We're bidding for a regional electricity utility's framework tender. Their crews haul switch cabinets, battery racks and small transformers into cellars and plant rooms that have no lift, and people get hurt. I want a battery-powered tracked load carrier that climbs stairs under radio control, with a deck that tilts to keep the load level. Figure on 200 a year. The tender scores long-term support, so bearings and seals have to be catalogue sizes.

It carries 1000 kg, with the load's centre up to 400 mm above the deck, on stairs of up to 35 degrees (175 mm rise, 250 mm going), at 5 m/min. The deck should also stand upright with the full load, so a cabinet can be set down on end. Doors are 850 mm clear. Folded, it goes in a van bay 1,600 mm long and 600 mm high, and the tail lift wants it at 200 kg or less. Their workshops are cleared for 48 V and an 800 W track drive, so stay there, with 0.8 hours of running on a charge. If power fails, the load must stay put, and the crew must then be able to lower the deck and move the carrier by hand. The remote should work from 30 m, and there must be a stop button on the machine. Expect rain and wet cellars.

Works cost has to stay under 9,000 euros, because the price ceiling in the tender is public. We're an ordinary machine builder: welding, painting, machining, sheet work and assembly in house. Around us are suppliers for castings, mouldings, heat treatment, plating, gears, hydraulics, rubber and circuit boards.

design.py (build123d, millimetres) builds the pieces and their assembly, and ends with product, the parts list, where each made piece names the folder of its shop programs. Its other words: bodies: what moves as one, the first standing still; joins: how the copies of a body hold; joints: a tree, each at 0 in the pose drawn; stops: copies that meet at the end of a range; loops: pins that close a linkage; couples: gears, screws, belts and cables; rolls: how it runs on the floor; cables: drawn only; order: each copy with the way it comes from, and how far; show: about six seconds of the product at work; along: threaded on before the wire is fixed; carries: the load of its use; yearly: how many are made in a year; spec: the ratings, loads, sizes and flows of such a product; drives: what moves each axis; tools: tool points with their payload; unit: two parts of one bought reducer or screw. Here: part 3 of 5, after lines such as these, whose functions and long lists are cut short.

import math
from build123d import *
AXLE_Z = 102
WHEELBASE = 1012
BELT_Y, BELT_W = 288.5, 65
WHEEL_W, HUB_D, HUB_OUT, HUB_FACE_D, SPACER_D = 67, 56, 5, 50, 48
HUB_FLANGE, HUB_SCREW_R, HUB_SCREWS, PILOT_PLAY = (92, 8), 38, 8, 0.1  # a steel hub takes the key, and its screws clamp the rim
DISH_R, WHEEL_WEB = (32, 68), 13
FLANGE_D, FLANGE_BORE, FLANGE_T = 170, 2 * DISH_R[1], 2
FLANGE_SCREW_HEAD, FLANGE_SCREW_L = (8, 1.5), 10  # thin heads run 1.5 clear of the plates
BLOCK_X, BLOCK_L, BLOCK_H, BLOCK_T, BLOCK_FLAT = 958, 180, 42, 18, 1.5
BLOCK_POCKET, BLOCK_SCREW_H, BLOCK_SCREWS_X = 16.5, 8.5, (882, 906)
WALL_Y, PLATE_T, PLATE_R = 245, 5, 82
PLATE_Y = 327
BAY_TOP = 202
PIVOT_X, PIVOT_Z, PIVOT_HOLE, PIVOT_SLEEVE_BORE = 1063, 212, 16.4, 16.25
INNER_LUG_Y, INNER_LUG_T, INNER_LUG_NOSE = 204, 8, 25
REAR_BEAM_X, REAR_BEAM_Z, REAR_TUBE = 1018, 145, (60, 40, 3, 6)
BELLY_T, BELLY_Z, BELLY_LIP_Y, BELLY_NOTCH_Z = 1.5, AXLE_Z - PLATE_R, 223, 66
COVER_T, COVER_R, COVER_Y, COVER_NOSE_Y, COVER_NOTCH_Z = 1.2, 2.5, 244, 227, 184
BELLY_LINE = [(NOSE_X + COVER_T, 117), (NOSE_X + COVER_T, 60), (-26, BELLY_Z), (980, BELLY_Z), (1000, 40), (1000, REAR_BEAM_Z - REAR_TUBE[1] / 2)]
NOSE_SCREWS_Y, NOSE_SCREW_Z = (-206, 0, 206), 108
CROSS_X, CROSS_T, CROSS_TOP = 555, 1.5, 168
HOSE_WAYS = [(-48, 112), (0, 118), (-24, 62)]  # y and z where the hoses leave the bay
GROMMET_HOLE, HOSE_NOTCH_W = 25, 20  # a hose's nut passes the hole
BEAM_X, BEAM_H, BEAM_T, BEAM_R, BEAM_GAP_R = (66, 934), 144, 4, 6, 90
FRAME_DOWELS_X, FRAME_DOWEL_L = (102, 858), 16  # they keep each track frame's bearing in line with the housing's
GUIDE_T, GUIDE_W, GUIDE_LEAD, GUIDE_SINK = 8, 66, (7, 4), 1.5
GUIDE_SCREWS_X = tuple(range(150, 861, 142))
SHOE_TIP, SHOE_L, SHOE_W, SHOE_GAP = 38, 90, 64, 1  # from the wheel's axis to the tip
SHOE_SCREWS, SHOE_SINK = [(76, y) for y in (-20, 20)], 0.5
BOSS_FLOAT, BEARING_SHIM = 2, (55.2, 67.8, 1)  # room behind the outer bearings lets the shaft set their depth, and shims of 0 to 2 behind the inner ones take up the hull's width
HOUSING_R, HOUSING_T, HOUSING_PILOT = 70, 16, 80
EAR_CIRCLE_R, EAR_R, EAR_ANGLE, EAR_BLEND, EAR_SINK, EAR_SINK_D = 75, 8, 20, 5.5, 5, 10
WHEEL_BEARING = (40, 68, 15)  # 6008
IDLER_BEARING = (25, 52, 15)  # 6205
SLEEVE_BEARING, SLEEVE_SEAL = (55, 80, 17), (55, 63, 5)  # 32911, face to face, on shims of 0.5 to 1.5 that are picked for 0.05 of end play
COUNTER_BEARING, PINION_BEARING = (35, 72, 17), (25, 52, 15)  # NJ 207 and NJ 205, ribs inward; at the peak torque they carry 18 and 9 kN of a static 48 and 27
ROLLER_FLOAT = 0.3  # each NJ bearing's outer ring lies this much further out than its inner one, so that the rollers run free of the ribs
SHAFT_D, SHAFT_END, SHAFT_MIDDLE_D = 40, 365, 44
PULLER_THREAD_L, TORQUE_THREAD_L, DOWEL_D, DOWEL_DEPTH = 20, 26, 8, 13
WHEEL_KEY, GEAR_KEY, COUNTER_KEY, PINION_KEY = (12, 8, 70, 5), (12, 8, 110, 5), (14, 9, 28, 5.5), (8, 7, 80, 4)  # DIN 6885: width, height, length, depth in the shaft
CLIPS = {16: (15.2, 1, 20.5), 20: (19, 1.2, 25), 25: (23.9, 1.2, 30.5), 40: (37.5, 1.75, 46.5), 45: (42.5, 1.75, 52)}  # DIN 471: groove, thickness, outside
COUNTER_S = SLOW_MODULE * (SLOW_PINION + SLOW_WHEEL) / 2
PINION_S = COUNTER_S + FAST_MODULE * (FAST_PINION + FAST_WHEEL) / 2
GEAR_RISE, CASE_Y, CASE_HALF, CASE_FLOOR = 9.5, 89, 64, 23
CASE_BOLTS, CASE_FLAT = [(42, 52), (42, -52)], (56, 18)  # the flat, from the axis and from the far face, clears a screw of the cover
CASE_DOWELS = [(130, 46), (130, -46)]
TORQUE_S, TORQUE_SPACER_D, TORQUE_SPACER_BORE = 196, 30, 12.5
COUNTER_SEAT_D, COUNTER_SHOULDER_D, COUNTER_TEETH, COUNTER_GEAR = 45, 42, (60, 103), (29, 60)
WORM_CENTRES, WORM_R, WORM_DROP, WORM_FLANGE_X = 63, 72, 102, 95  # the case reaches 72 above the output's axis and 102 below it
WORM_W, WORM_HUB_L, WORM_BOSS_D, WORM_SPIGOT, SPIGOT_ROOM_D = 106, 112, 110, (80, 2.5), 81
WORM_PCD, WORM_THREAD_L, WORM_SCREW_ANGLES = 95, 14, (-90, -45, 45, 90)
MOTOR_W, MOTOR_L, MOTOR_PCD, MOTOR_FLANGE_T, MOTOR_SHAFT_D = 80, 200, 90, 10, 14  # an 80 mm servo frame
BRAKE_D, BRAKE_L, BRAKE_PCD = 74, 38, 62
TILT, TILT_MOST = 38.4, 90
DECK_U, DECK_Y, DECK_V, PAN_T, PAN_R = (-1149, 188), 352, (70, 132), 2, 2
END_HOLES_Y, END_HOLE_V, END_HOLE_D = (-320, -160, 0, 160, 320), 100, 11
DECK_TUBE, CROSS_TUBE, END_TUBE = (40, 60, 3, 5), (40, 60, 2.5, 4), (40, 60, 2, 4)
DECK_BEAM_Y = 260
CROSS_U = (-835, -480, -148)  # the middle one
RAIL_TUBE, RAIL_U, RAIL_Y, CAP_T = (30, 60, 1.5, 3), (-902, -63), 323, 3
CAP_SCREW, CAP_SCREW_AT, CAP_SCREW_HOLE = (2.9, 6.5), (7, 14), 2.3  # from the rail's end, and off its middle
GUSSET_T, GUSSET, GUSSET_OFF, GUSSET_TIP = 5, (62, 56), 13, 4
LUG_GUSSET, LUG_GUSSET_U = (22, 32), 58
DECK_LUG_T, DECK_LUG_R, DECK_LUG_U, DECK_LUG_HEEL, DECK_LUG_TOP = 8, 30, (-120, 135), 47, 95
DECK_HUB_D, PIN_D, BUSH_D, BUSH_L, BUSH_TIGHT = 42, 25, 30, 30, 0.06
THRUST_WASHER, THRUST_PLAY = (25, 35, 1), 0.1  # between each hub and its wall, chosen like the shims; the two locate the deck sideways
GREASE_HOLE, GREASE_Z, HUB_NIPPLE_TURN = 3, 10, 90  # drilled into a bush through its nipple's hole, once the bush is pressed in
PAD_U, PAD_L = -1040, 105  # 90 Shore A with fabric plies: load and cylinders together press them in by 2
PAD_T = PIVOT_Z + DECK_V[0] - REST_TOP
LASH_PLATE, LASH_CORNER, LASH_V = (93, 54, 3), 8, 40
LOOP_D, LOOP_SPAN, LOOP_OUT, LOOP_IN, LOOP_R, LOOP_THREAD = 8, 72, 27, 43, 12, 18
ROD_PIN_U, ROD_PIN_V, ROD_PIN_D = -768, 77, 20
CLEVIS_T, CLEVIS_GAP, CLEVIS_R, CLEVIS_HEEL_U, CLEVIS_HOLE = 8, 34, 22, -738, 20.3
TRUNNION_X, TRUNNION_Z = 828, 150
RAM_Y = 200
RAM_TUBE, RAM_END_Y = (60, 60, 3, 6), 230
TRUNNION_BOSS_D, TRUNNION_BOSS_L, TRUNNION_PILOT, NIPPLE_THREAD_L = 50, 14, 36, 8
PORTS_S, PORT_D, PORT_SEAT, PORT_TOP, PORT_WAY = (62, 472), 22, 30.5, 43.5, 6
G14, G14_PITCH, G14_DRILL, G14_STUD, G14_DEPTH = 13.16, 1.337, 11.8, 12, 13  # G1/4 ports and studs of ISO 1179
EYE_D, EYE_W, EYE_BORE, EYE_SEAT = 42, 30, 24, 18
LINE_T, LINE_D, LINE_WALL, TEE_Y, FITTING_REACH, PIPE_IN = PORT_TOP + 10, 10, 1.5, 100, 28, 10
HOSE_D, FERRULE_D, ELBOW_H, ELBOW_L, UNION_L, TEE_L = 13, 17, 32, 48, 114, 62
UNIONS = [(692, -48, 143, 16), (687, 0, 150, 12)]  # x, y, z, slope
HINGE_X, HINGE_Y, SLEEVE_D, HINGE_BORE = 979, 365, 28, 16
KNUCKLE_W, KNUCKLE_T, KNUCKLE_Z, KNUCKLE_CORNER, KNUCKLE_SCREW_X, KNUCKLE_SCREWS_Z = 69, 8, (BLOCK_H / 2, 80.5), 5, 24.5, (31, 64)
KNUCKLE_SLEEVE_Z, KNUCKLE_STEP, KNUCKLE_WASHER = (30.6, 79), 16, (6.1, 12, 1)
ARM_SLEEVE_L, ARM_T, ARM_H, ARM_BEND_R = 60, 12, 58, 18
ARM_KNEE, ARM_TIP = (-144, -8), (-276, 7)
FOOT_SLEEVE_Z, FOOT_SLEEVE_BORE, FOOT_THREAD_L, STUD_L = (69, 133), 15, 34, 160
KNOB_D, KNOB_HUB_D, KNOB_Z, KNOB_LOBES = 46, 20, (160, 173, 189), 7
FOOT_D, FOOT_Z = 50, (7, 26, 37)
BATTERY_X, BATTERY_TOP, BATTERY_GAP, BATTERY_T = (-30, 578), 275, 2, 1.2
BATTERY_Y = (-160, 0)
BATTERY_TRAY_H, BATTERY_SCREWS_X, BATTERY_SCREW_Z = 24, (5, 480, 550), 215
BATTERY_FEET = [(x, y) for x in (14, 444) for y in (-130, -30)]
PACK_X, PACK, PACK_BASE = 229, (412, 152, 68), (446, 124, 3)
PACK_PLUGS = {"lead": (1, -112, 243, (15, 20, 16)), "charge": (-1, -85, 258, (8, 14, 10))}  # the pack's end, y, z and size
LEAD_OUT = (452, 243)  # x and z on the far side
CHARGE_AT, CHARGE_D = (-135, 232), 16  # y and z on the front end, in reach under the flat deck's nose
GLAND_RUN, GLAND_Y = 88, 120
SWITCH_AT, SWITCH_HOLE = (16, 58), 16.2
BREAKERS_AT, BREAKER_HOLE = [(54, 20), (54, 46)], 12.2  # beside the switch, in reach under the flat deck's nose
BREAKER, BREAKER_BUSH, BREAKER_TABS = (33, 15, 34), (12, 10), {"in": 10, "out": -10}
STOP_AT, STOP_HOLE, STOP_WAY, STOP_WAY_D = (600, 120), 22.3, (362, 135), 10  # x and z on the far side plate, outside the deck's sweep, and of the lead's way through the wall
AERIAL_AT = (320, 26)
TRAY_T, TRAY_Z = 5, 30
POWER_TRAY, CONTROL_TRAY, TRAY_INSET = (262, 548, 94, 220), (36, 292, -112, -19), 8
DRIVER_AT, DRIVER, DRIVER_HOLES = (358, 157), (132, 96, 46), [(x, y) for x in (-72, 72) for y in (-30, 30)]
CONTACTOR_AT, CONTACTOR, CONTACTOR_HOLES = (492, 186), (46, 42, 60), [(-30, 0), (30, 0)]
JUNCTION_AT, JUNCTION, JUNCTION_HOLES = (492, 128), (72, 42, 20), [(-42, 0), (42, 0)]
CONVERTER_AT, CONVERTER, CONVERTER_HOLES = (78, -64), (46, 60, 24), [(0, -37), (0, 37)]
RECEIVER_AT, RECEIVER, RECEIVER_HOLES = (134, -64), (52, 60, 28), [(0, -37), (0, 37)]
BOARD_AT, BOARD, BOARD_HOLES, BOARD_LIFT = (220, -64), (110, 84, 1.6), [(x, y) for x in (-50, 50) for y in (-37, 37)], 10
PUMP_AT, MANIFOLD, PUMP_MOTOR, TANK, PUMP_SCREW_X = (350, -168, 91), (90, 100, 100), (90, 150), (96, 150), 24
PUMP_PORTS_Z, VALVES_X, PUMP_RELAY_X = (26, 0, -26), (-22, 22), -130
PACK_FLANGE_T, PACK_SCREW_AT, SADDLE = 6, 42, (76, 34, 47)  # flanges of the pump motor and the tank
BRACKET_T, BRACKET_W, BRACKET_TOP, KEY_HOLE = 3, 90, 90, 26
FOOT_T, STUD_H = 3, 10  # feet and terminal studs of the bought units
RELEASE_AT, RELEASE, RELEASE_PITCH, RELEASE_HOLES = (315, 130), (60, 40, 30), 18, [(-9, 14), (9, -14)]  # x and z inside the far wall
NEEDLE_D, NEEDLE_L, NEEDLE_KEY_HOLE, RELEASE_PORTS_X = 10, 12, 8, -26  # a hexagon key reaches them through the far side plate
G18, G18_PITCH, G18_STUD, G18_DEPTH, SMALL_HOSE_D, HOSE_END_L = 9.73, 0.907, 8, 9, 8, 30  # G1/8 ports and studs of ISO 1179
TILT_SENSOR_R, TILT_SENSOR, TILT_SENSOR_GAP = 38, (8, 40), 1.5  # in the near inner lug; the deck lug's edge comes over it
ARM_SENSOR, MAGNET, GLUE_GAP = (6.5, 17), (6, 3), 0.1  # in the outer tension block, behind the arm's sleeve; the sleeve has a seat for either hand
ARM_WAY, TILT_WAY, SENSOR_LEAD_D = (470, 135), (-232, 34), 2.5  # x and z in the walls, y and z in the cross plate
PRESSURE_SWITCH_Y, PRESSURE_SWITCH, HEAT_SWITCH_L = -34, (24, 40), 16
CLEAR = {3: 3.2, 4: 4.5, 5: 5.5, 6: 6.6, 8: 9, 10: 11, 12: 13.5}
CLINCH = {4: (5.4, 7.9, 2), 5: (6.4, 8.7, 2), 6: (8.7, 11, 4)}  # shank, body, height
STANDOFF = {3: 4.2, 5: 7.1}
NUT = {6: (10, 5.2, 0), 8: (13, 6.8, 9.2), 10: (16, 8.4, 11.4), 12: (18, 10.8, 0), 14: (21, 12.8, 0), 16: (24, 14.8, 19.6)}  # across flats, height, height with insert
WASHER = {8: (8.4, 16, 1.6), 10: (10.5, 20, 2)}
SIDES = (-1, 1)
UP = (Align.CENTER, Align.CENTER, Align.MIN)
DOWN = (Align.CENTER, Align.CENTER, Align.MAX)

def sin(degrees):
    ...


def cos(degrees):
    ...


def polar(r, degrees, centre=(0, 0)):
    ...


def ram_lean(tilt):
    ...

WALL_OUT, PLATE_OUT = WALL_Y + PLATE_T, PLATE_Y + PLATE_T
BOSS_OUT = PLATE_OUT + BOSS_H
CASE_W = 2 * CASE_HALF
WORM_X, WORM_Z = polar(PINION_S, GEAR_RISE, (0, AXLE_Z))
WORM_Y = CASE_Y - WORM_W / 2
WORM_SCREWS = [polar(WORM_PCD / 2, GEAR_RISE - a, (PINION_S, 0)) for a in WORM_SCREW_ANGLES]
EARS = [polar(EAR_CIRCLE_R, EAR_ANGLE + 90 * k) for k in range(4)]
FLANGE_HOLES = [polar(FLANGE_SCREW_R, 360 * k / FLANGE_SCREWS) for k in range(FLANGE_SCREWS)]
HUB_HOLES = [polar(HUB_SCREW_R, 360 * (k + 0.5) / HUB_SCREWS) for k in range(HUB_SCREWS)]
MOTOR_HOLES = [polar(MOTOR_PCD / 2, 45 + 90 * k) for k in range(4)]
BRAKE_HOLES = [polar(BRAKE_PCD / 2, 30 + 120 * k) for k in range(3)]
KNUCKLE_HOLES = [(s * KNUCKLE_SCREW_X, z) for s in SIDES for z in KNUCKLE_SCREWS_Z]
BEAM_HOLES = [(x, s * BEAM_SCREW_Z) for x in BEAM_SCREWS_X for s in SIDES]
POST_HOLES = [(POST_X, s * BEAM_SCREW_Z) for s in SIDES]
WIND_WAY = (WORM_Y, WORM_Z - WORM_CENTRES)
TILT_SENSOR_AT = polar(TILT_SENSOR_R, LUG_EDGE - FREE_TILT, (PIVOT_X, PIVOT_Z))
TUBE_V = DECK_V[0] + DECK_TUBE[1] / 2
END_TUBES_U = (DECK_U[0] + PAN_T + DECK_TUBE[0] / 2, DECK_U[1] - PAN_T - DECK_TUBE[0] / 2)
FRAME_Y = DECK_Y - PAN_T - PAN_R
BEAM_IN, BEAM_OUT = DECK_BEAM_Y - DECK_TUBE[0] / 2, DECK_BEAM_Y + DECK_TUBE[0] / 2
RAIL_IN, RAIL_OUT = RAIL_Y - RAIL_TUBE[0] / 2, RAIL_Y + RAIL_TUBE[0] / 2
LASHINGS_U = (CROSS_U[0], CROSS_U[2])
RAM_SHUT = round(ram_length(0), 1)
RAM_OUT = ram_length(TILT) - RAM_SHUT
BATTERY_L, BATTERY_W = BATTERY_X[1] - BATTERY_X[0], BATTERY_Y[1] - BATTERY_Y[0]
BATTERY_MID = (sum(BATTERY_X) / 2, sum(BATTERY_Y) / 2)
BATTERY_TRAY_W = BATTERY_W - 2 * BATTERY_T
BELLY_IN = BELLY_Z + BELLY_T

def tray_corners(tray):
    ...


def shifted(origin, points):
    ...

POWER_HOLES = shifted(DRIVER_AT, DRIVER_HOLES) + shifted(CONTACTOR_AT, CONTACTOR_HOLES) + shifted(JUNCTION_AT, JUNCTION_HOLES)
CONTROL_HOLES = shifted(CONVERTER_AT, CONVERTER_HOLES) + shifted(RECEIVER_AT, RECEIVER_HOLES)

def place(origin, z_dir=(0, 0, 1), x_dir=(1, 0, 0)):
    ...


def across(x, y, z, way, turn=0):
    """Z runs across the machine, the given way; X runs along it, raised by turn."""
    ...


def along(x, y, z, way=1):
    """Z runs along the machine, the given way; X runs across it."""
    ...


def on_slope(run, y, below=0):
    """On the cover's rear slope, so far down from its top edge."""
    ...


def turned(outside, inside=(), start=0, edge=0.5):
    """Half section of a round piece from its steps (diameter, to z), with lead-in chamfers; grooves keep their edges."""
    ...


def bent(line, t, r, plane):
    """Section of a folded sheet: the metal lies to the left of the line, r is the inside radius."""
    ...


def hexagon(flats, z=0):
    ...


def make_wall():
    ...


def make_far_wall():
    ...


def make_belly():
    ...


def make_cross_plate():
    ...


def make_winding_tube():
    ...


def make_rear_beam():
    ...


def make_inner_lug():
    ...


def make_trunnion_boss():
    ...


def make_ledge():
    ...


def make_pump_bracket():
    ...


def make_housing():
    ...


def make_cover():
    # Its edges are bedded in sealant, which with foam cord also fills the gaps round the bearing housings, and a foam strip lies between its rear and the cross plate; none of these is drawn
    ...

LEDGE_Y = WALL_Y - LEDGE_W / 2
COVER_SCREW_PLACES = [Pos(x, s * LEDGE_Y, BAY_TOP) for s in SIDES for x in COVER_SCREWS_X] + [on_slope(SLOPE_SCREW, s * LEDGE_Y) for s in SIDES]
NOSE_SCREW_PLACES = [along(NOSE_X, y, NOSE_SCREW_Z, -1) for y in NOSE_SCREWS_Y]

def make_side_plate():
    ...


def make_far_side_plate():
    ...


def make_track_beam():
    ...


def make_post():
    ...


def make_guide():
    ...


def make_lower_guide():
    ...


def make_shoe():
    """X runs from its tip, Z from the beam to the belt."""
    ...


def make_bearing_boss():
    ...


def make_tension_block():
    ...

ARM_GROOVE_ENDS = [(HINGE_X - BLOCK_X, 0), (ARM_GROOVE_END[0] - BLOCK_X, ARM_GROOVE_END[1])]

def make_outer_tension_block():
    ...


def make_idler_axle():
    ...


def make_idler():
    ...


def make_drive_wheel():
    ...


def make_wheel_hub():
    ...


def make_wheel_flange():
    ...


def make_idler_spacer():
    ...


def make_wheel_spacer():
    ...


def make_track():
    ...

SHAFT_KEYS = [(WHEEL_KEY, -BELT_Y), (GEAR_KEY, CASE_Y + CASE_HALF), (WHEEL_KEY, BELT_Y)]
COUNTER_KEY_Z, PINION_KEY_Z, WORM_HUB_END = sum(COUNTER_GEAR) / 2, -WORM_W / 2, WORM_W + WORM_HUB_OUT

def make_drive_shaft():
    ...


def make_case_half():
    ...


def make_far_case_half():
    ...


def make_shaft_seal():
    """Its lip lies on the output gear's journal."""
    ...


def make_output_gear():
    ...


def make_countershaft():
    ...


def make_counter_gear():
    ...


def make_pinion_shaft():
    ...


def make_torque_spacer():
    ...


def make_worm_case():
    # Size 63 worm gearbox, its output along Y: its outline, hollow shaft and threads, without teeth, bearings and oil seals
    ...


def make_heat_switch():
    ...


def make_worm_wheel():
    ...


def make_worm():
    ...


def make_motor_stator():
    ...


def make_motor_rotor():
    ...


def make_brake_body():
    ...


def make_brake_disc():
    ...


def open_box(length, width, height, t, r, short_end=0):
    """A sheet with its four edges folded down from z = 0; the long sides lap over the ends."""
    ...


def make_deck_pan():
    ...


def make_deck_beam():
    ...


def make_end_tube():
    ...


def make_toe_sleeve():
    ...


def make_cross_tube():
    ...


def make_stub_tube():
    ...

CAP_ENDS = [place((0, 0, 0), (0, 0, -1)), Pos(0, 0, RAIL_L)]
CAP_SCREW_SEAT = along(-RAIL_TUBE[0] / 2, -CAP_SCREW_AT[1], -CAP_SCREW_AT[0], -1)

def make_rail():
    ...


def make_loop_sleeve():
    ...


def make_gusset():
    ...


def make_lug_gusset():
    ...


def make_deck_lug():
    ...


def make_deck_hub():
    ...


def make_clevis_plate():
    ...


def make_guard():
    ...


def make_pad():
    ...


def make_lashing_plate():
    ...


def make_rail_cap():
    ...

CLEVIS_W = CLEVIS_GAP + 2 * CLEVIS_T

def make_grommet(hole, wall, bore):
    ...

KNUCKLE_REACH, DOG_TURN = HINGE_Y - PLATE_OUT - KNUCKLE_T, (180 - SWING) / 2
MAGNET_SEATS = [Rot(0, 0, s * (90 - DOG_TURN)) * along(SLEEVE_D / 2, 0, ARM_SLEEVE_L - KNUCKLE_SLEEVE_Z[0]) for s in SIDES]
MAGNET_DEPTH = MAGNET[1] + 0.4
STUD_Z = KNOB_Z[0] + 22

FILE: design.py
def make_knob():
    hub, rim, top = KNOB_Z
    with BuildPart() as knob:
        with BuildSketch(Plane.XY.offset(rim)) as star:
            Circle(KNOB_D / 2)
            with PolarLocations(KNOB_D / 2 + 1.5, KNOB_LOBES):
                Circle(6, mode=Mode.SUBTRACT)
            fillet(star.vertices(), 2.5)
        extrude(amount=top - rim)
        with BuildSketch(Plane.XZ):
            Polygon((KNOB_D / 2 + 1, top - 6), (KNOB_D / 2 + 1, top), (KNOB_D / 2 - 9, top), align=None)
        revolve(axis=Axis.Z, mode=Mode.SUBTRACT)
        with Locations((0, 0, hub)):
            Cone(KNOB_HUB_D / 2, KNOB_HUB_D / 2 + 1, rim - hub, align=UP)
            Cylinder(14 / 2, STUD_Z - hub, align=UP, mode=Mode.SUBTRACT)
    return knob.part


def make_foot():
    sole, shoulder, top = FOOT_Z
    with BuildPart() as foot:
        with BuildSketch(Plane.XZ):
            Polygon((0, sole), (FOOT_D / 2 - 3, sole), (FOOT_D / 2 - 1.5, sole + 1.5), (FOOT_D / 2, shoulder), (FOOT_D / 2 - 10, top), (0, top), align=None)
        revolve(axis=Axis.Z)
        with Locations((0, 0, top)):
            Hole(14 / 2, top - STUD_Z + STUD_L)
    return foot.part


# ================================================================ battery, electrics and power pack
def make_battery_case():
    with BuildPart() as case:
        add(open_box(BATTERY_L, BATTERY_W, BATTERY_TOP - BAY_TOP - BATTERY_GAP, BATTERY_T, COVER_R))
        for (x, z), d in [(LEAD_OUT, 16.2)] + [((x, BATTERY_SCREW_Z), CLEAR[4]) for x in BATTERY_SCREWS_X]:
            with Locations(across(x - BATTERY_MID[0], BATTERY_W / 2, z - BATTERY_TOP, 1)):
                Hole(d / 2, BATTERY_T)
        with Locations(along(-BATTERY_L / 2, CHARGE_AT[0] - BATTERY_MID[1], CHARGE_AT[1] - BATTERY_TOP, -1)):
            Hole(CHARGE_D / 2 + 0.1, BATTERY_T)
    return case.part


def make_battery_tray():
    half = BATTERY_TRAY_W / 2
    with BuildPart() as tray:
        extrude(bent([(-half, BATTERY_TRAY_H), (-half, 0), (half, 0), (half, BATTERY_TRAY_H)], BATTERY_T, COVER_R, Plane.YZ), amount=BATTERY_L / 2 - COVER_R - BATTERY_T, both=True)
        with Locations(*[(x - BATTERY_MID[0], y - BATTERY_MID[1]) for x, y in BATTERY_FEET]):
            Hole(CLEAR[5] / 2)
        with Locations(*[across(x - BATTERY_MID[0], half, BATTERY_SCREW_Z - BAY_TOP, 1) for x in BATTERY_SCREWS_X]):
            Hole(CLINCH[4][0] / 2, BATTERY_T)
    return tray.part


PACK_Z = BAY_TOP + BATTERY_T


def make_cell_pack():
    """13 x 8 cells of size 21700 in a case on a base plate, with a keyed socket on each end."""
    with BuildPart() as pack:
        Box(*PACK, align=UP)
        fillet(pack.edges().filter_by(Axis.X), 8)
        Box(*PACK_BASE, align=UP)
        with Locations(*[(x - PACK_X, y - BATTERY_MID[1], PACK_BASE[2]) for x, y in BATTERY_FEET]):
            Hole(CLEAR[5] / 2, PACK_BASE[2])
        for end, y, z, size in PACK_PLUGS.values():
            with Locations((end * (PACK[0] + size[0]) / 2, y - BATTERY_MID[1], z - PACK_Z)):
                Box(*size)
    return pack.part


def tray_plate(tray):
    with BuildSketch() as outline:
        with Locations(((tray[0] + tray[1]) / 2, (tray[2] + tray[3]) / 2)):
            RectangleRounded(tray[1] - tray[0], tray[3] - tray[2], 5)
        with Locations(*tray_corners(tray)):
            Circle(CLEAR[5] / 2, mode=Mode.SUBTRACT)
    return outline.sketch


def make_power_tray():
    with BuildPart() as tray:
        extrude(tray_plate(POWER_TRAY), amount=TRAY_T)
        with Locations(*POWER_HOLES):
            Hole(4 / 2)
    return tray.part


def make_control_tray():
    with BuildPart() as tray:
        extrude(tray_plate(CONTROL_TRAY), amount=TRAY_T)
        with Locations(*CONTROL_HOLES):
            Hole(4 / 2)
        with Locations(*shifted(BOARD_AT, BOARD_HOLES)):
            Hole(STANDOFF[3] / 2)
    return tray.part


def make_board():
    with BuildPart() as board:
        with BuildSketch():
            RectangleRounded(*BOARD[:2], 3)
        extrude(amount=BOARD[2])
        with Locations(*BOARD_HOLES):
            Hole(CLEAR[3] / 2)
    return board.part


# Terminals on top of the bought units: x, y and the size of a socket, or 0 for a stud
DRIVER_PLUGS = {"plus": (52, 28, 0), "minus": (52, -4, 0), "phases": (-14, -30, 20), "hall": (18, -30, 14), "control": (-46, -30, 14), "heat": (42, -30, 10)}
CONTACTOR_PLUGS = {"in": (13, 8, 0), "out": (-13, 8, 0), "coil": (0, -13, 10)}
JUNCTION_PLUGS = {"in": (24, 6, 18), "plus": (0, 6, 0), "minus": (-24, -2, 0)}
CONVERTER_PLUGS = {"in": (0, 16, 12), "out": (0, -16, 12)}
RECEIVER_PLUGS = {"out": (12, 0, 14), "aerial": (-14, 18, 0)}
PUMP_RELAY, PUMP_RELAY_HOLES, PUMP_RELAY_PLUGS = (52, 44, 20), [(-32, 0), (32, 0)], {"in": (-16, 12, 0), "out": (16, 12, 0), "coil": (0, -12, 10)}
RELEASE_PORTS = [(k * RELEASE_PITCH, 0, RELEASE[2]) for k in (1, 0, -1)]  # cap side, tank, rod side


def boxed_unit(size, holes, plugs):
    """A bought unit: its case on a screwed foot, with studs and keyed sockets on top."""
    with BuildPart() as unit:
        Box(*size, align=UP)
        fillet(unit.edges().filter_by(Axis.Z), 3)
        Box(*[max(size[k] * 0.8, 2 * max(h[k] for h in holes) + 12) for k in (0, 1)], FOOT_T, align=UP)
        with Locations(*holes):
            Hole(CLEAR[4] / 2)
        for x, y, w in plugs.values():
            with Locations((x, y, size[2])):
                if w:
                    Box(w, 10, STUD_H, align=UP)
                else:
                    Cylinder(7, STUD_H / 2, align=UP)
                    Cylinder(3, STUD_H, align=UP)
    return unit.part


def make_driver():
    with BuildPart() as driver:
        add(boxed_unit(DRIVER, DRIVER_HOLES, DRIVER_PLUGS))
        with Locations(*[(-14, y, DRIVER[2]) for y in range(-12, 41, 8)]):  # cooling fins
            Box(92, 5, 16, mode=Mode.SUBTRACT)
    return driver.part


def make_contactor():
    with BuildPart() as contactor:
        add(boxed_unit(CONTACTOR, CONTACTOR_HOLES, CONTACTOR_PLUGS))
    return contactor.part


def make_junction():
    with BuildPart() as junction:
        add(boxed_unit(JUNCTION, JUNCTION_HOLES, JUNCTION_PLUGS))
    return junction.part


def make_breaker():
    """Its bush and its button stand on z = 0, the back of the panel."""
    bush, length = BREAKER_BUSH
    with BuildPart() as breaker:
        Box(*BREAKER, align=DOWN)
        fillet(breaker.edges().filter_by(Axis.Z), 2)
        revolve(turned([(bush, length), (8, length + 5)]), Axis.Z)
        with Locations(*[(x, 0, -BREAKER[2]) for x in BREAKER_TABS.values()]):
            Box(2, 8, STUD_H, align=DOWN)
    return breaker.part


def make_tilt_sensor():
    with BuildPart() as sensor:
        revolve(turned([TILT_SENSOR]), Axis.Z)
    return sensor.part


def make_arm_sensor():
    with BuildPart() as sensor:
        revolve(turned([ARM_SENSOR], edge=0.3), Axis.Z)
    return sensor.part


def make_pressure_switch():
    flats, high = PRESSURE_SWITCH
    with BuildPart() as switch:
        revolve(turned([(G14, 0), (flats - 1, high)], start=-G14_STUD), Axis.Z)
        extrude(hexagon(flats), amount=high / 3)
        with Locations((-flats / 2, 0, high - STUD_H)):
            Box(2 * STUD_H, 12, 12)
    return switch.part


def make_release_valve():
    """Its back lies on the wall, and its needles stand through it."""
    with BuildPart() as valve:
        Box(*RELEASE, align=UP)
        chamfer(valve.edges().filter_by(Axis.Z), 2)
        with GridLocations(2 * RELEASE_PITCH, 0, 2, 1):
            Cylinder(NEEDLE_D / 2, NEEDLE_L, align=DOWN)
        with BuildSketch(Plane.XY.offset(-NEEDLE_L)):
            with GridLocations(2 * RELEASE_PITCH, 0, 2, 1):
                RegularPolygon(5 / 2, 6, major_radius=False)
        extrude(amount=5, mode=Mode.SUBTRACT)
        with Locations(*RELEASE_PORTS):
            Hole(G18 / 2, G18_DEPTH)
        with Locations(*RELEASE_HOLES):
            Hole(CLEAR[6] / 2)
    return valve.part


def make_converter():
    with BuildPart() as converter:
        add(boxed_unit(CONVERTER, CONVERTER_HOLES, CONVERTER_PLUGS))
    return converter.part


def make_receiver():
    with BuildPart() as receiver:
        add(boxed_unit(RECEIVER, RECEIVER_HOLES, RECEIVER_PLUGS))
    return receiver.part


def make_pump_relay():
    with BuildPart() as relay:
        add(boxed_unit(PUMP_RELAY, PUMP_RELAY_HOLES, PUMP_RELAY_PLUGS))
    return relay.part


def make_manifold():
    with BuildPart() as manifold:
        Box(*MANIFOLD)
        chamfer(manifold.edges().filter_by(Axis.X), 3)
        with Locations(*[across(0, MANIFOLD[1] / 2, z, 1) for z in PUMP_PORTS_Z]):
            Hole(G14 / 2, G14_DEPTH)
        with Locations(*[across(RELEASE_PORTS_X, MANIFOLD[1] / 2, z, 1) for z in PUMP_PORTS_Z]):
            Hole(G18 / 2, G18_DEPTH)
        with Locations((0, PRESSURE_SWITCH_Y, MANIFOLD[2] / 2)):
            Hole(G14 / 2, G14_DEPTH)
        with Locations(*[place((s * PUMP_SCREW_X, 0, -MANIFOLD[2] / 2), (0, 0, -1)) for s in SIDES]):
            Hole(10 / 2, 20)
        with Locations(*[along(s * MANIFOLD[0] / 2, y, z, s) for s in SIDES for y, z in PACK_SCREWS]):
            Hole(6 / 2, 14)
        with Locations(*[(x, 0, MANIFOLD[2] / 2) for x in VALVES_X]):
            Hole(VALVE_THREAD / 2, 14)
    return manifold.part


PACK_SCREWS = [(s * PACK_SCREW_AT, f * PACK_SCREW_AT) for s in SIDES for f in SIDES]
PUMP_STUDS = {"plus": (-68, -12), "minus": (-68, 14)}
VALVE_H, VALVE_THREAD = 42, 20


def pack_flange(way):
    with BuildPart() as flange:
        with BuildSketch(Plane.YZ.offset(way * MANIFOLD[0] / 2)):
            RectangleRounded(*MANIFOLD[1:], 8)
            with Locations(*PACK_SCREWS):
                Circle(CLEAR[6] / 2, mode=Mode.SUBTRACT)
        extrude(amount=way * PACK_FLANGE_T)
    return flange.part


def make_pump_motor():
    d, length = PUMP_MOTOR
    with BuildPart() as motor:
        with Locations(along(-MANIFOLD[0] / 2, 0, 0, -1)):
            Cylinder(d / 2, length, align=UP)
        fillet(motor.edges().sort_by(Axis.X)[0], 8)
        add(pack_flange(-1))
        with Locations((PUMP_RELAY_X, 0, 0)):
            Box(*SADDLE, align=UP)
        with Locations(*[(PUMP_RELAY_X + x, y, SADDLE[2]) for x, y in PUMP_RELAY_HOLES]):
            Hole(4 / 2, 8)
        with Locations(*PUMP_STUDS.values()):
            Cylinder(3, d / 2 + STUD_H, align=UP)
    return motor.part


def make_tank():
    d, length = TANK
    with BuildPart() as tank:
        with Locations(along(MANIFOLD[0] / 2, 0, 0)):
            Cylinder(d / 2, length, align=UP)
        fillet(tank.edges().sort_by(Axis.X)[-1], 12)
        add(pack_flange(1))
        with Locations((MANIFOLD[0] / 2 + 50, 0, 0)):  # filler cap
            Cylinder(14, d / 2 + 18, align=UP)
        with Locations(along(MANIFOLD[0] / 2 + 3, 0, 0)):
            Cylinder(d / 2 - 3, length - 12, align=UP, mode=Mode.SUBTRACT)
    return tank.part


def make_valve():
    with BuildPart() as coil:
        Cylinder(VALVE_THREAD / 2, 12, align=DOWN)
        Cylinder(17, VALVE_H - 6, align=UP)
        extrude(hexagon(17), amount=VALVE_H)
        with Locations((0, 17, VALVE_H / 2)):
            Box(16, 2 * STUD_H, 16)
    return coil.part


STOP_DEPTH, SWITCH_DEPTH, AERIAL_DEPTH, CHARGE_DEPTH = 40, 28, 16, 18


def make_stop_button():
    with BuildPart() as button:
        revolve(turned([(20, -14), (22, 0), (30, 8), (18, 16), (40, 28)], start=-STOP_DEPTH, edge=1), Axis.Z)
        fillet(button.edges().sort_by(Axis.Z)[-1], 2)
    return button.part


def make_stop_nut():
    with BuildPart() as nut:
        extrude(hexagon(27), amount=6)
        Hole(22 / 2)
    return nut.part


def make_aerial():
    with BuildPart() as aerial:
        revolve(turned([(8, -12), (16, 0), (40, 14)], start=-AERIAL_DEPTH), Axis.Z)
        fillet(aerial.edges().sort_by(Axis.Z)[-1], 0.4)
    return aerial.part


def make_switch():
    with BuildPart() as switch:
        revolve(turned([(16, 0), (19, 3), (13, 6)], start=-SWITCH_DEPTH), Axis.Z)
    return switch.part


def make_charge_socket():
    with BuildPart() as socket:
        revolve(turned([(12, -12), (CHARGE_D, 0), (19, 4)], [(0, -6), (12, 4)], -CHARGE_DEPTH), Axis.Z)
    return socket.part


# ================================================================ standard parts
def shank(d, length):
    with BuildSketch(Plane.XZ) as half:
        Polygon((0, 0), (0, -length), (d * 0.4, -length), (d / 2, d / 10 - length), (d / 2, 0), align=None)
    return half.sketch


def make_cap_screw(d, length):
    head, key = {4: (7, 3), 5: (8.5, 4), 6: (10, 5), 8: (13, 6), 10: (16, 8), 12: (18, 10)}[d]
    with BuildPart() as screw:
        Cylinder(head / 2, d, align=UP)
        chamfer(screw.edges().sort_by(Axis.Z)[-1], d / 12)
        revolve(shank(d, length), Axis.Z)
        extrude(hexagon(key, d), amount=-0.55 * d, mode=Mode.SUBTRACT)
    return screw.part


def make_button_screw(d, length):
    head, high, key = {5: (9.5, 2.75, 3), 10: (17.5, 5.5, 6)}[d]
    with BuildPart() as screw:
        with BuildSketch(Plane.XZ):
            with BuildLine():
                Polyline((0.2 * head, high), (0, high), (0, 0), (head / 2, 0), (head / 2, 0.15 * high))
                RadiusArc((head / 2, 0.15 * high), (0.2 * head, high), -0.6 * head)
            make_face()
        revolve(axis=Axis.Z)
        revolve(shank(d, length), Axis.Z)
        extrude(hexagon(key, high), amount=-0.6 * high, mode=Mode.SUBTRACT)
    return screw.part


def make_thin_head_screw(d, length):
    head, high = FLANGE_SCREW_HEAD
    with BuildPart() as screw:
        Cylinder(head / 2, high, align=UP)
        chamfer(screw.edges().sort_by(Axis.Z)[-1], high / 5)
        revolve(shank(d, length), Axis.Z)
        extrude(hexagon(d / 2, high), amount=-d / 2, mode=Mode.SUBTRACT)
    return screw.part


def make_pan_screw(d, length):
    head, high = {2.9: (5.6, 2.4), 3: (5.6, 2.4), 4: (8, 3.1), 5: (9.5, 3.7)}[d]
    with BuildPart() as screw:
        Cylinder(head / 2, high, align=UP)
        fillet(screw.edges().sort_by(Axis.Z)[-1], 0.55 * high)
        revolve(shank(d, length), Axis.Z)
        with BuildSketch(Plane.XY.offset(high)):
            Rectangle(0.9 * d, 0.2 * d)
            Rectangle(0.2 * d, 0.9 * d)
        extrude(amount=-high / 2, mode=Mode.SUBTRACT)
    return screw.part


def make_countersunk_screw(d, length):
    with BuildPart() as screw:
        Cone(d / 2, 1.12 * d, 0.62 * d, align=DOWN)
        revolve(shank(d, length), Axis.Z)
        extrude(hexagon(0.6 * d), amount=-0.44 * d, mode=Mode.SUBTRACT)
    return screw.part


def hexagon_with_chamfers(flats, high):
    corner = flats / 2 / cos(30)
    with BuildPart() as body:
        extrude(hexagon(flats), amount=high)
        with BuildSketch(Plane.XZ):
            Polygon((0, 0), (flats / 2 - 0.1, 0), (corner + 0.1, flats / 16), (corner + 0.1, high - flats / 16), (flats / 2 - 0.1, high), (0, high), align=None)
        revolve(axis=Axis.Z, mode=Mode.INTERSECT)
    return body.part


def make_hex_bolt(d, length):
    with BuildPart() as bolt:
        add(hexagon_with_chamfers(NUT[d][0], {6: 4, 10: 6.4, 16: 10}[d]))
        revolve(shank(d, length), Axis.Z)
    return bolt.part


def make_nut(d, locking=False, thin=False):
    flats, high, top = NUT[d]
    with BuildPart() as nut:
        add(hexagon_with_chamfers(flats, d / 2 if thin else high))
        if locking:
            with Locations((0, 0, high)):
                Cone(0.47 * flats, 0.4 * flats, top - high, align=UP)
        Hole(d / 2)
    return nut.part


def make_set_screw(d, length):
    with BuildPart() as screw:
        revolve(shank(d, length), Axis.Z)
        extrude(hexagon(d / 2), amount=-0.7 * d, mode=Mode.SUBTRACT)
    return screw.part


def make_ring(bore, outside, high):
    with BuildPart() as ring:
        Cylinder(outside / 2, high, align=UP)
        Hole(bore / 2)
    return ring.part


def make_clinch_nut(d):
    neck, body, high = CLINCH[d]
    with BuildPart() as nut:
        Cylinder(body / 2, high, align=UP)
        Cylinder(neck / 2, 0.9, align=DOWN)
        Hole(d / 2)
    return nut.part


def race(size):
    return size[0] + 0.32 * (size[1] - size[0])


def make_inner_ring(size):
    with BuildPart() as ring:
        revolve(turned([(race(size), size[2])], [(size[0], size[2])], edge=0.3), Axis.Z)
    return ring.part


def make_outer_ring(size):
    """With the balls and the two seals, or the rollers and their cage, which lie back from the faces."""
    seal = size[1] - 0.25 * (size[1] - size[0])
    with BuildPart() as ring:
        revolve(turned([(size[1], size[2])], [(seal, 0.3), (race(size) + 0.1, size[2] - 0.3), (seal, size[2])], edge=0.2), Axis.Z)
    return ring.part


def make_circlip(d):
    groove, t, outside = CLIPS[d]
    with BuildPart() as clip:
        with BuildSketch():
            Circle(outside / 2)
            with Locations(*[polar(outside / 2 - 0.5, s * 180 / d + s * 3) for s in SIDES]):
                Circle(d / 20 + 0.8)
                Circle(d / 40 + 0.2, mode=Mode.SUBTRACT)
            Circle(groove / 2, mode=Mode.SUBTRACT)
            Rectangle(d, 1, align=(Align.MIN, Align.CENTER), mode=Mode.SUBTRACT)
        extrude(amount=t)
    return clip.part


def make_key(key):
    with BuildPart() as bar:
        with BuildSketch():
            SlotOverall(key[2], key[0])
        extrude(amount=key[1])
    return bar.part


def make_pin(d, length, start=0):
    with BuildPart() as pin:
        revolve(turned([(d, start + length)], start=start, edge=0.7), Axis.Z)
    return pin.part


def make_magnet():
    with BuildPart() as magnet:
        revolve(turned([MAGNET], edge=0.2), Axis.Z)
    return magnet.part


def make_o_ring(ring):
    with BuildPart() as seal:
        Torus((ring[0] + ring[1]) / 2, ring[1] / 2)
    return seal.part


LEAD_D, STOP_LEAD_D = 10, 4


def make_cable_gland():
    with BuildPart() as gland:
        revolve(turned([(16, 0), (15.2, 5.5), (18.8, 25)], start=-8), Axis.Z)
        chamfer(gland.edges().filter_by(GeomType.CIRCLE).sort_by(Axis.Z)[-1], 0.3)
        extrude(hexagon(19), amount=3.5)
        extrude(hexagon(19, 5.5), amount=13.5)
        Hole(LEAD_D / 2 + 0.25)
    return gland.part


# ================================================================ where the links stand
DECK = Location((PIVOT_X, 0, PIVOT_Z), (0, TILT, 0))
RAM = Location((TRUNNION_X, 0, TRUNNION_Z), (0, ram_lean(TILT), 0))
BARRELS = [RAM * Pos(0, s * RAM_Y, 0) for s in SIDES]
RODS = [b * Pos(0, 0, RAM_OUT) for b in BARRELS]
SHAFT = across(0, 0, AXLE_Z, 1, GEAR_RISE)
CASE = SHAFT * Pos(0, 0, CASE_Y)
CASE_HALVES = [CASE, CASE * Pos(0, 0, CASE_W) * Rot(180, 0, 0)]
COUNTER, PINION = [CASE * Pos(s, 0, 0) for s in (COUNTER_S, PINION_S)]  # both pinions have an odd number of teeth, so a gap faces their wheel's tooth
WORM = along(WORM_X, WORM_Y, WORM_Z - WORM_CENTRES)
MOTOR = WORM * Pos(0, 0, WORM_FLANGE_X)
BRAKE = MOTOR * Pos(0, 0, MOTOR_L)
WHEELS = [SHAFT * Pos(0, 0, s * BELT_Y) for s in SIDES]
HUBS = [w * place((0, 0, 0), (0, 0, s)) for s, w in zip(SIDES, WHEELS)]
IDLERS = [across(WHEELBASE, s * BELT_Y, AXLE_Z, 1) for s in SIDES]
FLANGES = [w * place((0, 0, s * f * WHEEL_W / 2), (0, 0, s * f)) for pair in (WHEELS, IDLERS) for s, w in zip(SIDES, pair) for f in SIDES]
WHEEL_BEARINGS = [across(0, s * y, AXLE_Z, -s) for y in (WALL_OUT, BOSS_OUT) for s in SIDES]
IDLER_BEARINGS = [w * place((0, 0, f * WHEEL_W / 2), (0, 0, -f)) for w in IDLERS for f in SIDES]
CASE_SEATS = [[h * place((s, 0, CASE_FLOOR), (0, 0, -1)) for h in CASE_HALVES] for s in (0, COUNTER_S, PINION_S)]
TRACK_BEAMS = [across(0, s * WALL_OUT, AXLE_Z, s) for s in SIDES]
GUIDES = [place((0, s * BELT_Y, AXLE_Z + f * BEAM_H / 2), (0, 0, f)) for f in SIDES for s in SIDES]
SHOES = [g * place((x, 0, 0), (0, 0, 1), (f, 0, 0)) for g in GUIDES[:2] for x, f in ((SHOE_TIP, 1), (WHEELBASE - SHOE_TIP, -1))]
POSTS = [b * place((x, z, BEAM_T), (0, 0, -1)) for b in TRACK_BEAMS for x, z in POST_HOLES]
BLOCKS = [across(BLOCK_X, s * WALL_Y, AXLE_Z, -s) for s in SIDES] + [across(BLOCK_X, s * PLATE_OUT, AXLE_Z, s) for s in SIDES]
TENSIONERS = [b * along(BLOCK_L / 2 - BLOCK_FLAT, 0, BLOCK_SCREW_H) for b in BLOCKS]
HOUSINGS = [across(0, -WALL_Y + HOUSING_T, AXLE_Z, -1), across(0, WALL_Y - HOUSING_T, AXLE_Z, 1, 2 * EAR_ANGLE)]
TRUNNION_BOSSES = [across(TRUNNION_X, s * (WALL_Y - TRUNNION_BOSS_L), TRUNNION_Z, s, 180) for s in SIDES]
RAM_ENDS = [RAM * across(0, s * (RAM_END_Y - BUSH_L), 0, s) for s in SIDES]
DECK_HUBS = [DECK * across(0, s * (WALL_Y - THRUST_WASHER[2] - THRUST_PLAY - BUSH_L), 0, s, HUB_NIPPLE_TURN) for s in SIDES]
EYES = [r * place((0, 0, RAM_SHUT), (0, 1, 0), (0, 0, -1)) for r in RODS]
NIPPLES = ([p * along(-d / 2, 0, GREASE_Z, -1) for places, d in ((RAM_ENDS, RAM_TUBE[0]), (DECK_HUBS, DECK_HUB_D)) for p in places]
           + [e * across(0, EYE_D / 2, 0, 1) for e in EYES])
BANJOS = [b * place((PORT_TOP, 0, PORTS_S[1]), (1, 0, 0), (0, -s, 0)) for s, b in zip(SIDES, BARRELS)]
ROD_PINS = [DECK * across(ROD_PIN_U, s * (RAM_Y - CLEVIS_W / 2), ROD_PIN_V, s) for s in SIDES]
LASHINGS = [DECK * across(u, s * RAIL_OUT, LASH_V, s) for s in SIDES for u in LASHINGS_U]
RAILS = [DECK * place((RAIL_U[0], s * RAIL_Y, LASH_V), (1, 0, 0), (0, s, 0)) for s in SIDES]
RAIL_CAPS = [r * end for r in RAILS for end in CAP_ENDS]

LOOP_SEATS = [p * place((f * LOOP_SPAN / 2, 0, -RAIL_TUBE[0]), (0, 0, -1)) for p in LASHINGS for f in SIDES]
TOE_NUTS = [DECK * along(END_TUBES_U[1] - DECK_TUBE[0] / 2, y, END_HOLE_V, -1) for y in END_HOLES_Y]
KNUCKLES = [across(HINGE_X, s * PLATE_OUT, AXLE_Z, s, 90 + 90 * s * f) for s in SIDES for f in SIDES]
KNUCKLE_AXES = [k * across(0, 0, HINGE_Y - PLATE_OUT, 1) for k in KNUCKLES]
KNUCKLE_SEATS = [k * Pos(x, z, KNUCKLE_T) for k in KNUCKLES for x, z in KNUCKLE_HOLES]
HINGES = [Pos(HINGE_X, s * HINGE_Y, AXLE_Z) for s in SIDES]
ARMS = [h * Pos(0, 0, KNUCKLE_SLEEVE_Z[0] - ARM_SLEEVE_L / 2) for h in HINGES]
ARM_SLEEVES = [a * Location((0, 0, -ARM_SLEEVE_L / 2), (0, 0, -s * DOG_TURN)) for s, a in zip(SIDES, ARMS)]
MAGNETS = [sleeve * seat * Pos(0, 0, -MAGNET_DEPTH) for sleeve, seat in zip(ARM_SLEEVES, MAGNET_SEATS)]
ARM_SENSORS = [b * Pos(*ARM_GROOVE_ENDS[0], (BLOCK_T - ARM_SENSOR[1]) / 2) for b in BLOCKS[2:]]
TILT_SENSOR_FACE = across(TILT_SENSOR_AT[0], DECK_LUG_T + TILT_SENSOR_GAP - BEAM_IN, TILT_SENSOR_AT[1], 1)
HEAT_SWITCH = across(WORM_X, WORM_Y - WORM_W / 2, WORM_Z + WORM_PCD / 2, -1)
FEET = [Pos(HINGE_X + ARM_TIP[0], s * (HINGE_Y - ARM_TIP[1]), 0) for s in SIDES]
PUMP = Pos(*PUMP_AT)
PUMP_RELAY_AT = PUMP * Pos(PUMP_RELAY_X, 0, SADDLE[2])
VALVES = [PUMP * Pos(x, 0, MANIFOLD[2] / 2) for x in VALVES_X]
PRESSURE_SWITCH_AT = PUMP * Pos(0, PRESSURE_SWITCH_Y, MANIFOLD[2] / 2)
RELEASE_VALVE = across(RELEASE_AT[0], WALL_Y, RELEASE_AT[1], -1)
HOSE_ENDS = [PUMP * across(RELEASE_PORTS_X, MANIFOLD[1] / 2, z, 1) for z in PUMP_PORTS_Z] + [RELEASE_VALVE * Pos(port) for port in RELEASE_PORTS]
ELBOWS = ([b * place((PORT_TOP, 0, PORTS_S[0]), (1, 0, 0), (0, -s, 0)) for s, b in zip(SIDES, BARRELS)]
          + [PUMP * across(0, MANIFOLD[1] / 2, z, 1) for z in PUMP_PORTS_Z])
UNION_PLACES = [place((x, y, z), (cos(a), 0, sin(a)), (0, 1, 0)) for x, y, z, a in UNIONS]
TEE = RAM * place((LINE_T, TEE_Y, PORTS_S[1]), (0, 1, 0), (0, 0, -1))
GLANDS = [on_slope(GLAND_RUN, GLAND_Y), across(LEAD_OUT[0], BATTERY_Y[1], LEAD_OUT[1], 1)]
CHARGE, STOP = along(BATTERY_X[0], *CHARGE_AT, -1), across(STOP_AT[0], PLATE_OUT, STOP_AT[1], 1)
SWITCH, AERIAL = [Pos(*at, BAY_TOP) for at in (SWITCH_AT, AERIAL_AT)]
BREAKERS = [Pos(x, y, BAY_TOP - COVER_T) for x, y in BREAKERS_AT]
BEHIND_PANEL, BEHIND_CASE, BEHIND_PLATE = [Pos(0, 0, -t) * Rot(180, 0, 0) for t in (COVER_T, BATTERY_T, PLATE_T)]
BOARD_Z = TRAY_Z + BOARD_LIFT


def key_place(shaft, d, key, z):
    return shaft * place((d / 2 - key[3], 0, z), (1, 0, 0), (0, 0, 1))


def each(places, piece):
    return [p * piece for p in places]


if __name__ == "__main__":
    assembly = Compound(children=[
        Location() * make_belly(),  # Belly pan-1
        across(0, -WALL_Y, 0, -1) * make_wall(),  # Inner wall-1
        across(0, WALL_OUT, 0, -1) * make_far_wall(),  # Far inner wall-1
        along(CROSS_X, 0, 0) * make_cross_plate(),  # Cross plate-1
        along(CROSS_X + CROSS_T, *WIND_WAY) * make_winding_tube(),  # Winding tube-1
        across(REAR_BEAM_X, 0, REAR_BEAM_Z, -1) * make_rear_beam(),  # Rear beam-1
        *each([across(0, y, 0, -1) for y in (-INNER_LUG_Y, INNER_LUG_Y + INNER_LUG_T)], make_inner_lug()),  # Inner lug
        *each(TRUNNION_BOSSES, make_trunnion_boss()),  # Trunnion boss
        *each([Pos(0, s * LEDGE_Y, 0) for s in SIDES], make_ledge()),  # Cover ledge
        Pos(*PUMP_AT[:2], BELLY_IN) * make_pump_bracket(),  # Pump bracket-1
        *each([Pos(x, y, BELLY_Z) for x, y in tray_corners(POWER_TRAY) + tray_corners(CONTROL_TRAY)], make_ring(5, STANDOFF[5], TRAY_Z - BELLY_Z)),  # Tray standoff
        *each([along(BELLY_LINE[0][0] + BELLY_T, y, NOSE_SCREW_Z) for y in NOSE_SCREWS_Y] + [Pos(x, y, BAY_TOP) * BEHIND_PANEL for x, y in BATTERY_FEET], make_clinch_nut(5)),  # Clinch nut M5
        *each([along(CROSS_X, y, z) for y, z in HOSE_WAYS], make_grommet(GROMMET_HOLE, CROSS_T, HOSE_D + 1)),  # Grommet
        *each([across(x, s * WALL_Y, z, s) for (x, z), s in ((ARM_WAY, -1), (ARM_WAY, 1), (STOP_WAY, 1))], make_grommet(STOP_WAY_D, PLATE_T, STOP_LEAD_D + 0.2)),  # Lead grommet
        along(CROSS_X, *TILT_WAY) * make_grommet(STOP_WAY_D, CROSS_T, SENSOR_LEAD_D + 0.5),  # Sensor grommet-1
        *each([place((PUMP_AT[0] + s * PUMP_SCREW_X, PUMP_AT[1], BELLY_IN), (0, 0, -1)) for s in SIDES] + [along(BELLY_LINE[-1][0] - BELLY_T, *WIND_WAY)], make_grommet(KEY_HOLE, BELLY_T, 0)),  # Belly plug
        *each(HOUSINGS, make_housing()),  # Bearing housing
        *each([h * place((x, y, EAR_SINK), (0, 0, -1)) for h in HOUSINGS for x, y in EARS], make_cap_screw(5, 16)),  # Housing screw
        Location() * make_cover(),  # Bay cover-1
        *each(COVER_SCREW_PLACES, make_pan_screw(5, 8)),  # Cover screw
        *each(NOSE_SCREW_PLACES, make_pan_screw(5, 6)),  # Nose screw

        across(0, -PLATE_Y, AXLE_Z, -1) * make_side_plate(),  # Side plate-1
        across(0, PLATE_Y, AXLE_Z, 1) * make_far_side_plate(),  # Far side plate-1
        *each(TRACK_BEAMS, make_track_beam()),  # Track beam
        *each([across(0, s * PLATE_OUT, AXLE_Z, s) for s in SIDES], make_bearing_boss()),  # Bearing boss
        *each([b * Pos(x, z, BEAM_T) for b in TRACK_BEAMS for x, z in BEAM_HOLES], make_clinch_nut(6)),  # Clinch nut M6
        *each([b * place((x, z, -PLATE_T), (0, 0, -1)) for b in TRACK_BEAMS for x, z in BEAM_HOLES], make_hex_bolt(6, 16)),  # Beam screw
        *each(POSTS, make_post()),  # Frame post
        *each([p * Pos(0, 0, BEAM_T + PLATE_T) for p in POSTS], make_cap_screw(10, 30)),  # Post screw
        *each([b * Pos(x, 0, -PLATE_T) for b in TRACK_BEAMS for x in FRAME_DOWELS_X], make_pin(DOWEL_D, FRAME_DOWEL_L)),  # Frame dowel
        *each(GUIDES[:2], make_lower_guide()),  # Lower guide
        *each(GUIDES[2:], make_guide()),  # Slide guide
        *each([g * Pos(x, 0, GUIDE_T - GUIDE_SINK) for g in GUIDES for x in GUIDE_SCREWS_X], make_countersunk_screw(4, 12)),  # Guide screw
        *each(SHOES, make_shoe()),  # Track shoe
        *each([p * Pos(x, y, GUIDE_T - SHOE_SINK) for p in SHOES for x, y in SHOE_SCREWS], make_countersunk_screw(6, 12)),  # Shoe screw
        *each(BLOCKS[:2], make_tension_block()),  # Tension block
        *each(BLOCKS[2:], make_outer_tension_block()),  # Outer tension block
        *each([b * place((x - BLOCK_X, 0, -PLATE_T), (0, 0, -1)) for b in BLOCKS for x in BLOCK_SCREWS_X], make_cap_screw(8, 14)),  # Block screw
        *each(TENSIONERS, make_ring(*WASHER[8])),  # Tension washer
        *each([t * Pos(0, 0, WASHER[8][2]) for t in TENSIONERS], make_cap_screw(8, 45)),  # Tension screw
        *each(IDLERS, make_idler_axle()),  # Idler axle
        *each(IDLERS, make_idler()),  # Idler
        *each(IDLER_BEARINGS, make_inner_ring(IDLER_BEARING)),  # Idler bearing inner
        *each(IDLER_BEARINGS, make_outer_ring(IDLER_BEARING)),  # Idler bearing outer
        *each([b * Pos(0, 0, -HUB_OUT) for b in IDLER_BEARINGS] + [CASE_SEATS[2][0] * Pos(0, 0, PINION_BEARING[2])], make_idler_spacer()),  # Idler spacer
        *each(WHEELS, make_drive_wheel()),  # Drive wheel
        *each(HUBS, make_wheel_hub()),  # Wheel hub
        *each([h * Pos(x, y, WHEEL_WEB / 2 + HUB_FLANGE[1]) for h in HUBS for x, y in HUB_HOLES], make_cap_screw(8, 20)),  # Hub screw
        *each(FLANGES, make_wheel_flange()),  # Wheel flange
        *each([f * Pos(x, y, FLANGE_T) for f in FLANGES for x, y in FLANGE_HOLES], make_thin_head_screw(4, FLANGE_SCREW_L)),  # Flange screw
        *each([across(0, s * BELT_Y, AXLE_Z, -1) for s in SIDES], make_track()),  # Track

        SHAFT * make_drive_shaft(),  # Drive shaft-1
        *each([key_place(SHAFT, SHAFT_D, WHEEL_KEY, s * BELT_Y) for s in SIDES], make_key(WHEEL_KEY)),  # Wheel key
        key_place(SHAFT, SHAFT_D, *SHAFT_KEYS[1]) * make_key(GEAR_KEY),  # Gear key-1
        *each(WHEEL_BEARINGS, make_inner_ring(WHEEL_BEARING)),  # Shaft bearing inner
        *each(WHEEL_BEARINGS, make_outer_ring(WHEEL_BEARING)),  # Shaft bearing outer
        *each([b * Pos(0, 0, WHEEL_BEARING[2]) for b in WHEEL_BEARINGS[:2]] + [b * Pos(0, 0, -BEARING_SHIM[2]) for b in CASE_SEATS[0]], make_ring(*BEARING_SHIM)),  # Bearing shim
        *each([across(0, s * PLATE_Y, AXLE_Z, s) for s in SIDES] + [CASE * Pos(0, 0, CASE_W)], make_wheel_spacer()),  # Wheel spacer
        *each([across(0, s * BOSS_OUT, AXLE_Z, s, 200) for s in SIDES], make_circlip(SHAFT_D)),  # Shaft circlip
        CASE_HALVES[0] * make_case_half(),  # Gear case half-1
        CASE_HALVES[1] * make_far_case_half(),  # Far gear case half-1
        *each(CASE_HALVES, make_shaft_seal()),  # Output seal
        *each([CASE * Pos(x, y, CASE_HALF - 12) for x, y in CASE_DOWELS], make_pin(DOWEL_D, 24)),  # Case dowel
        *each([CASE * Pos(x, y, CASE_W) for x, y in CASE_BOLTS + WORM_SCREWS], make_cap_screw(8, 140)),  # Case screw
        *each([CASE * place((x, y, 0), (0, 0, -1)) for x, y in CASE_BOLTS], make_nut(8, locking=True)),  # Case nut
        CASE * make_output_gear(),  # Output gear-1
        *each(CASE_SEATS[0], make_inner_ring(SLEEVE_BEARING)),  # Output bearing inner
        *each(CASE_SEATS[0], make_outer_ring(SLEEVE_BEARING)),  # Output bearing outer
        COUNTER * make_countershaft(),  # Countershaft-1
        COUNTER * Pos(0, 0, COUNTER_GEAR[0]) * make_counter_gear(),  # Counter gear-1
        key_place(COUNTER, COUNTER_SEAT_D, COUNTER_KEY, COUNTER_KEY_Z) * make_key(COUNTER_KEY),  # Counter key-1
        COUNTER * place((0, 0, COUNTER_GEAR[0]), (0, 0, -1), (-1, 0, 0)) * make_circlip(COUNTER_SEAT_D),  # Counter circlip-1
        *each(CASE_SEATS[1], make_inner_ring(COUNTER_BEARING)),  # Counter bearing inner
        *each([b * Pos(0, 0, ROLLER_FLOAT) for b in CASE_SEATS[1]], make_outer_ring(COUNTER_BEARING)),  # Counter bearing outer
        PINION * make_pinion_shaft(),  # Pinion shaft-1
        key_place(PINION, PINION_BEARING[0], PINION_KEY, PINION_KEY_Z) * make_key(PINION_KEY),  # Pinion key-1
        PINION * place((0, 0, -WORM_HUB_END), (0, 0, -1), (-1, 0, 0)) * make_circlip(PINION_BEARING[0]),  # Pinion circlip-1
        *each(CASE_SEATS[2], make_inner_ring(PINION_BEARING)),  # Pinion bearing inner
        *each([b * Pos(0, 0, ROLLER_FLOAT) for b in CASE_SEATS[2]], make_outer_ring(PINION_BEARING)),  # Pinion bearing outer
        CASE * Pos(TORQUE_S, 0, CASE_W) * make_torque_spacer(),  # Torque spacer-1
        CASE * Pos(TORQUE_S, 0, WALL_OUT - CASE_Y) * make_cap_screw(12, 55),  # Torque screw-1
        Pos(WORM_X, WORM_Y, WORM_Z) * make_worm_case(),  # Worm case-1
        PINION * Pos(0, 0, -WORM_W / 2) * make_worm_wheel(),  # Worm wheel-1
        WORM * make_worm(),  # Worm-1
        HEAT_SWITCH * make_heat_switch(),  # Heat switch-1
        MOTOR * make_motor_stator(),  # Motor stator-1
        MOTOR * make_motor_rotor(),  # Motor rotor-1
        *each([MOTOR * Pos(x, y, MOTOR_FLANGE_T) for x, y in MOTOR_HOLES], make_cap_screw(6, 20)),  # Motor screw
        BRAKE * make_brake_body(),  # Brake body-1
        BRAKE * make_brake_disc(),  # Brake disc-1
        *each([BRAKE * Pos(x, y, BRAKE_L) for x, y in BRAKE_HOLES], make_cap_screw(4, 45)),  # Brake screw

        DECK * Pos(sum(DECK_U) / 2, 0, DECK_V[1]) * make_deck_pan(),  # Deck pan-1
        *each([DECK * along(sum(END_TUBES_U) / 2, s * DECK_BEAM_Y, TUBE_V) for s in SIDES], make_deck_beam()),  # Deck beam
        *each([DECK * across(u, 0, TUBE_V, -1) for u in END_TUBES_U], make_end_tube()),  # End tube
        *each([DECK * along(u, y, END_HOLE_V) for u in END_TUBES_U for y in END_HOLES_Y], make_toe_sleeve()),  # Toe sleeve
        *each([DECK * across(u, 0, TUBE_V, -1) for u in CROSS_U], make_cross_tube()),  # Cross tube
        *each([DECK * across(u, s * (FRAME_Y + BEAM_OUT) / 2, TUBE_V, -1) for s in SIDES for u in LASHINGS_U], make_stub_tube()),  # Stub tube
        *each(RAILS, make_rail()),  # Side rail
        *each(LOOP_SEATS, make_loop_sleeve()),  # Loop sleeve
        *each([DECK * place((u + f * GUSSET_OFF, s * RAIL_IN, DECK_V[0]), (-s, 0, 0), (0, -s, 0)) for s in SIDES for u in LASHINGS_U for f in SIDES], make_gusset()),  # Rail gusset
        *each([DECK * across(0, s * (BEAM_IN - DECK_LUG_T / 2), 0, -1) for s in SIDES], make_deck_lug()),  # Deck lug
        *each([DECK * place((LUG_GUSSET_U, s * BEAM_IN, DECK_V[0]), (s, 0, 0), (0, s, 0)) for s in SIDES], make_lug_gusset()),  # Lug gusset
        *each(DECK_HUBS, make_deck_hub()),  # Deck hub
        *each([DECK * across(0, s * RAM_Y + f * (CLEVIS_GAP + CLEVIS_T) / 2, 0, -1) for s in SIDES for f in SIDES], make_clevis_plate()),  # Clevis plate
        DECK * along(CROSS_U[2] + CROSS_TUBE[0] / 2, 0, 0) * make_guard(),  # Guard plate-1
        *each([DECK * Pos(PAD_U, s * DECK_BEAM_Y, DECK_V[0] - PAD_T) for s in SIDES], make_pad()),  # Rest pad
        *each(RAIL_CAPS, make_rail_cap()),  # Rail cap
        *each([c * CAP_SCREW_SEAT for c in RAIL_CAPS], make_pan_screw(*CAP_SCREW)),  # Rail cap screw
        *each(LASHINGS, make_lashing_plate()),  # Lashing plate
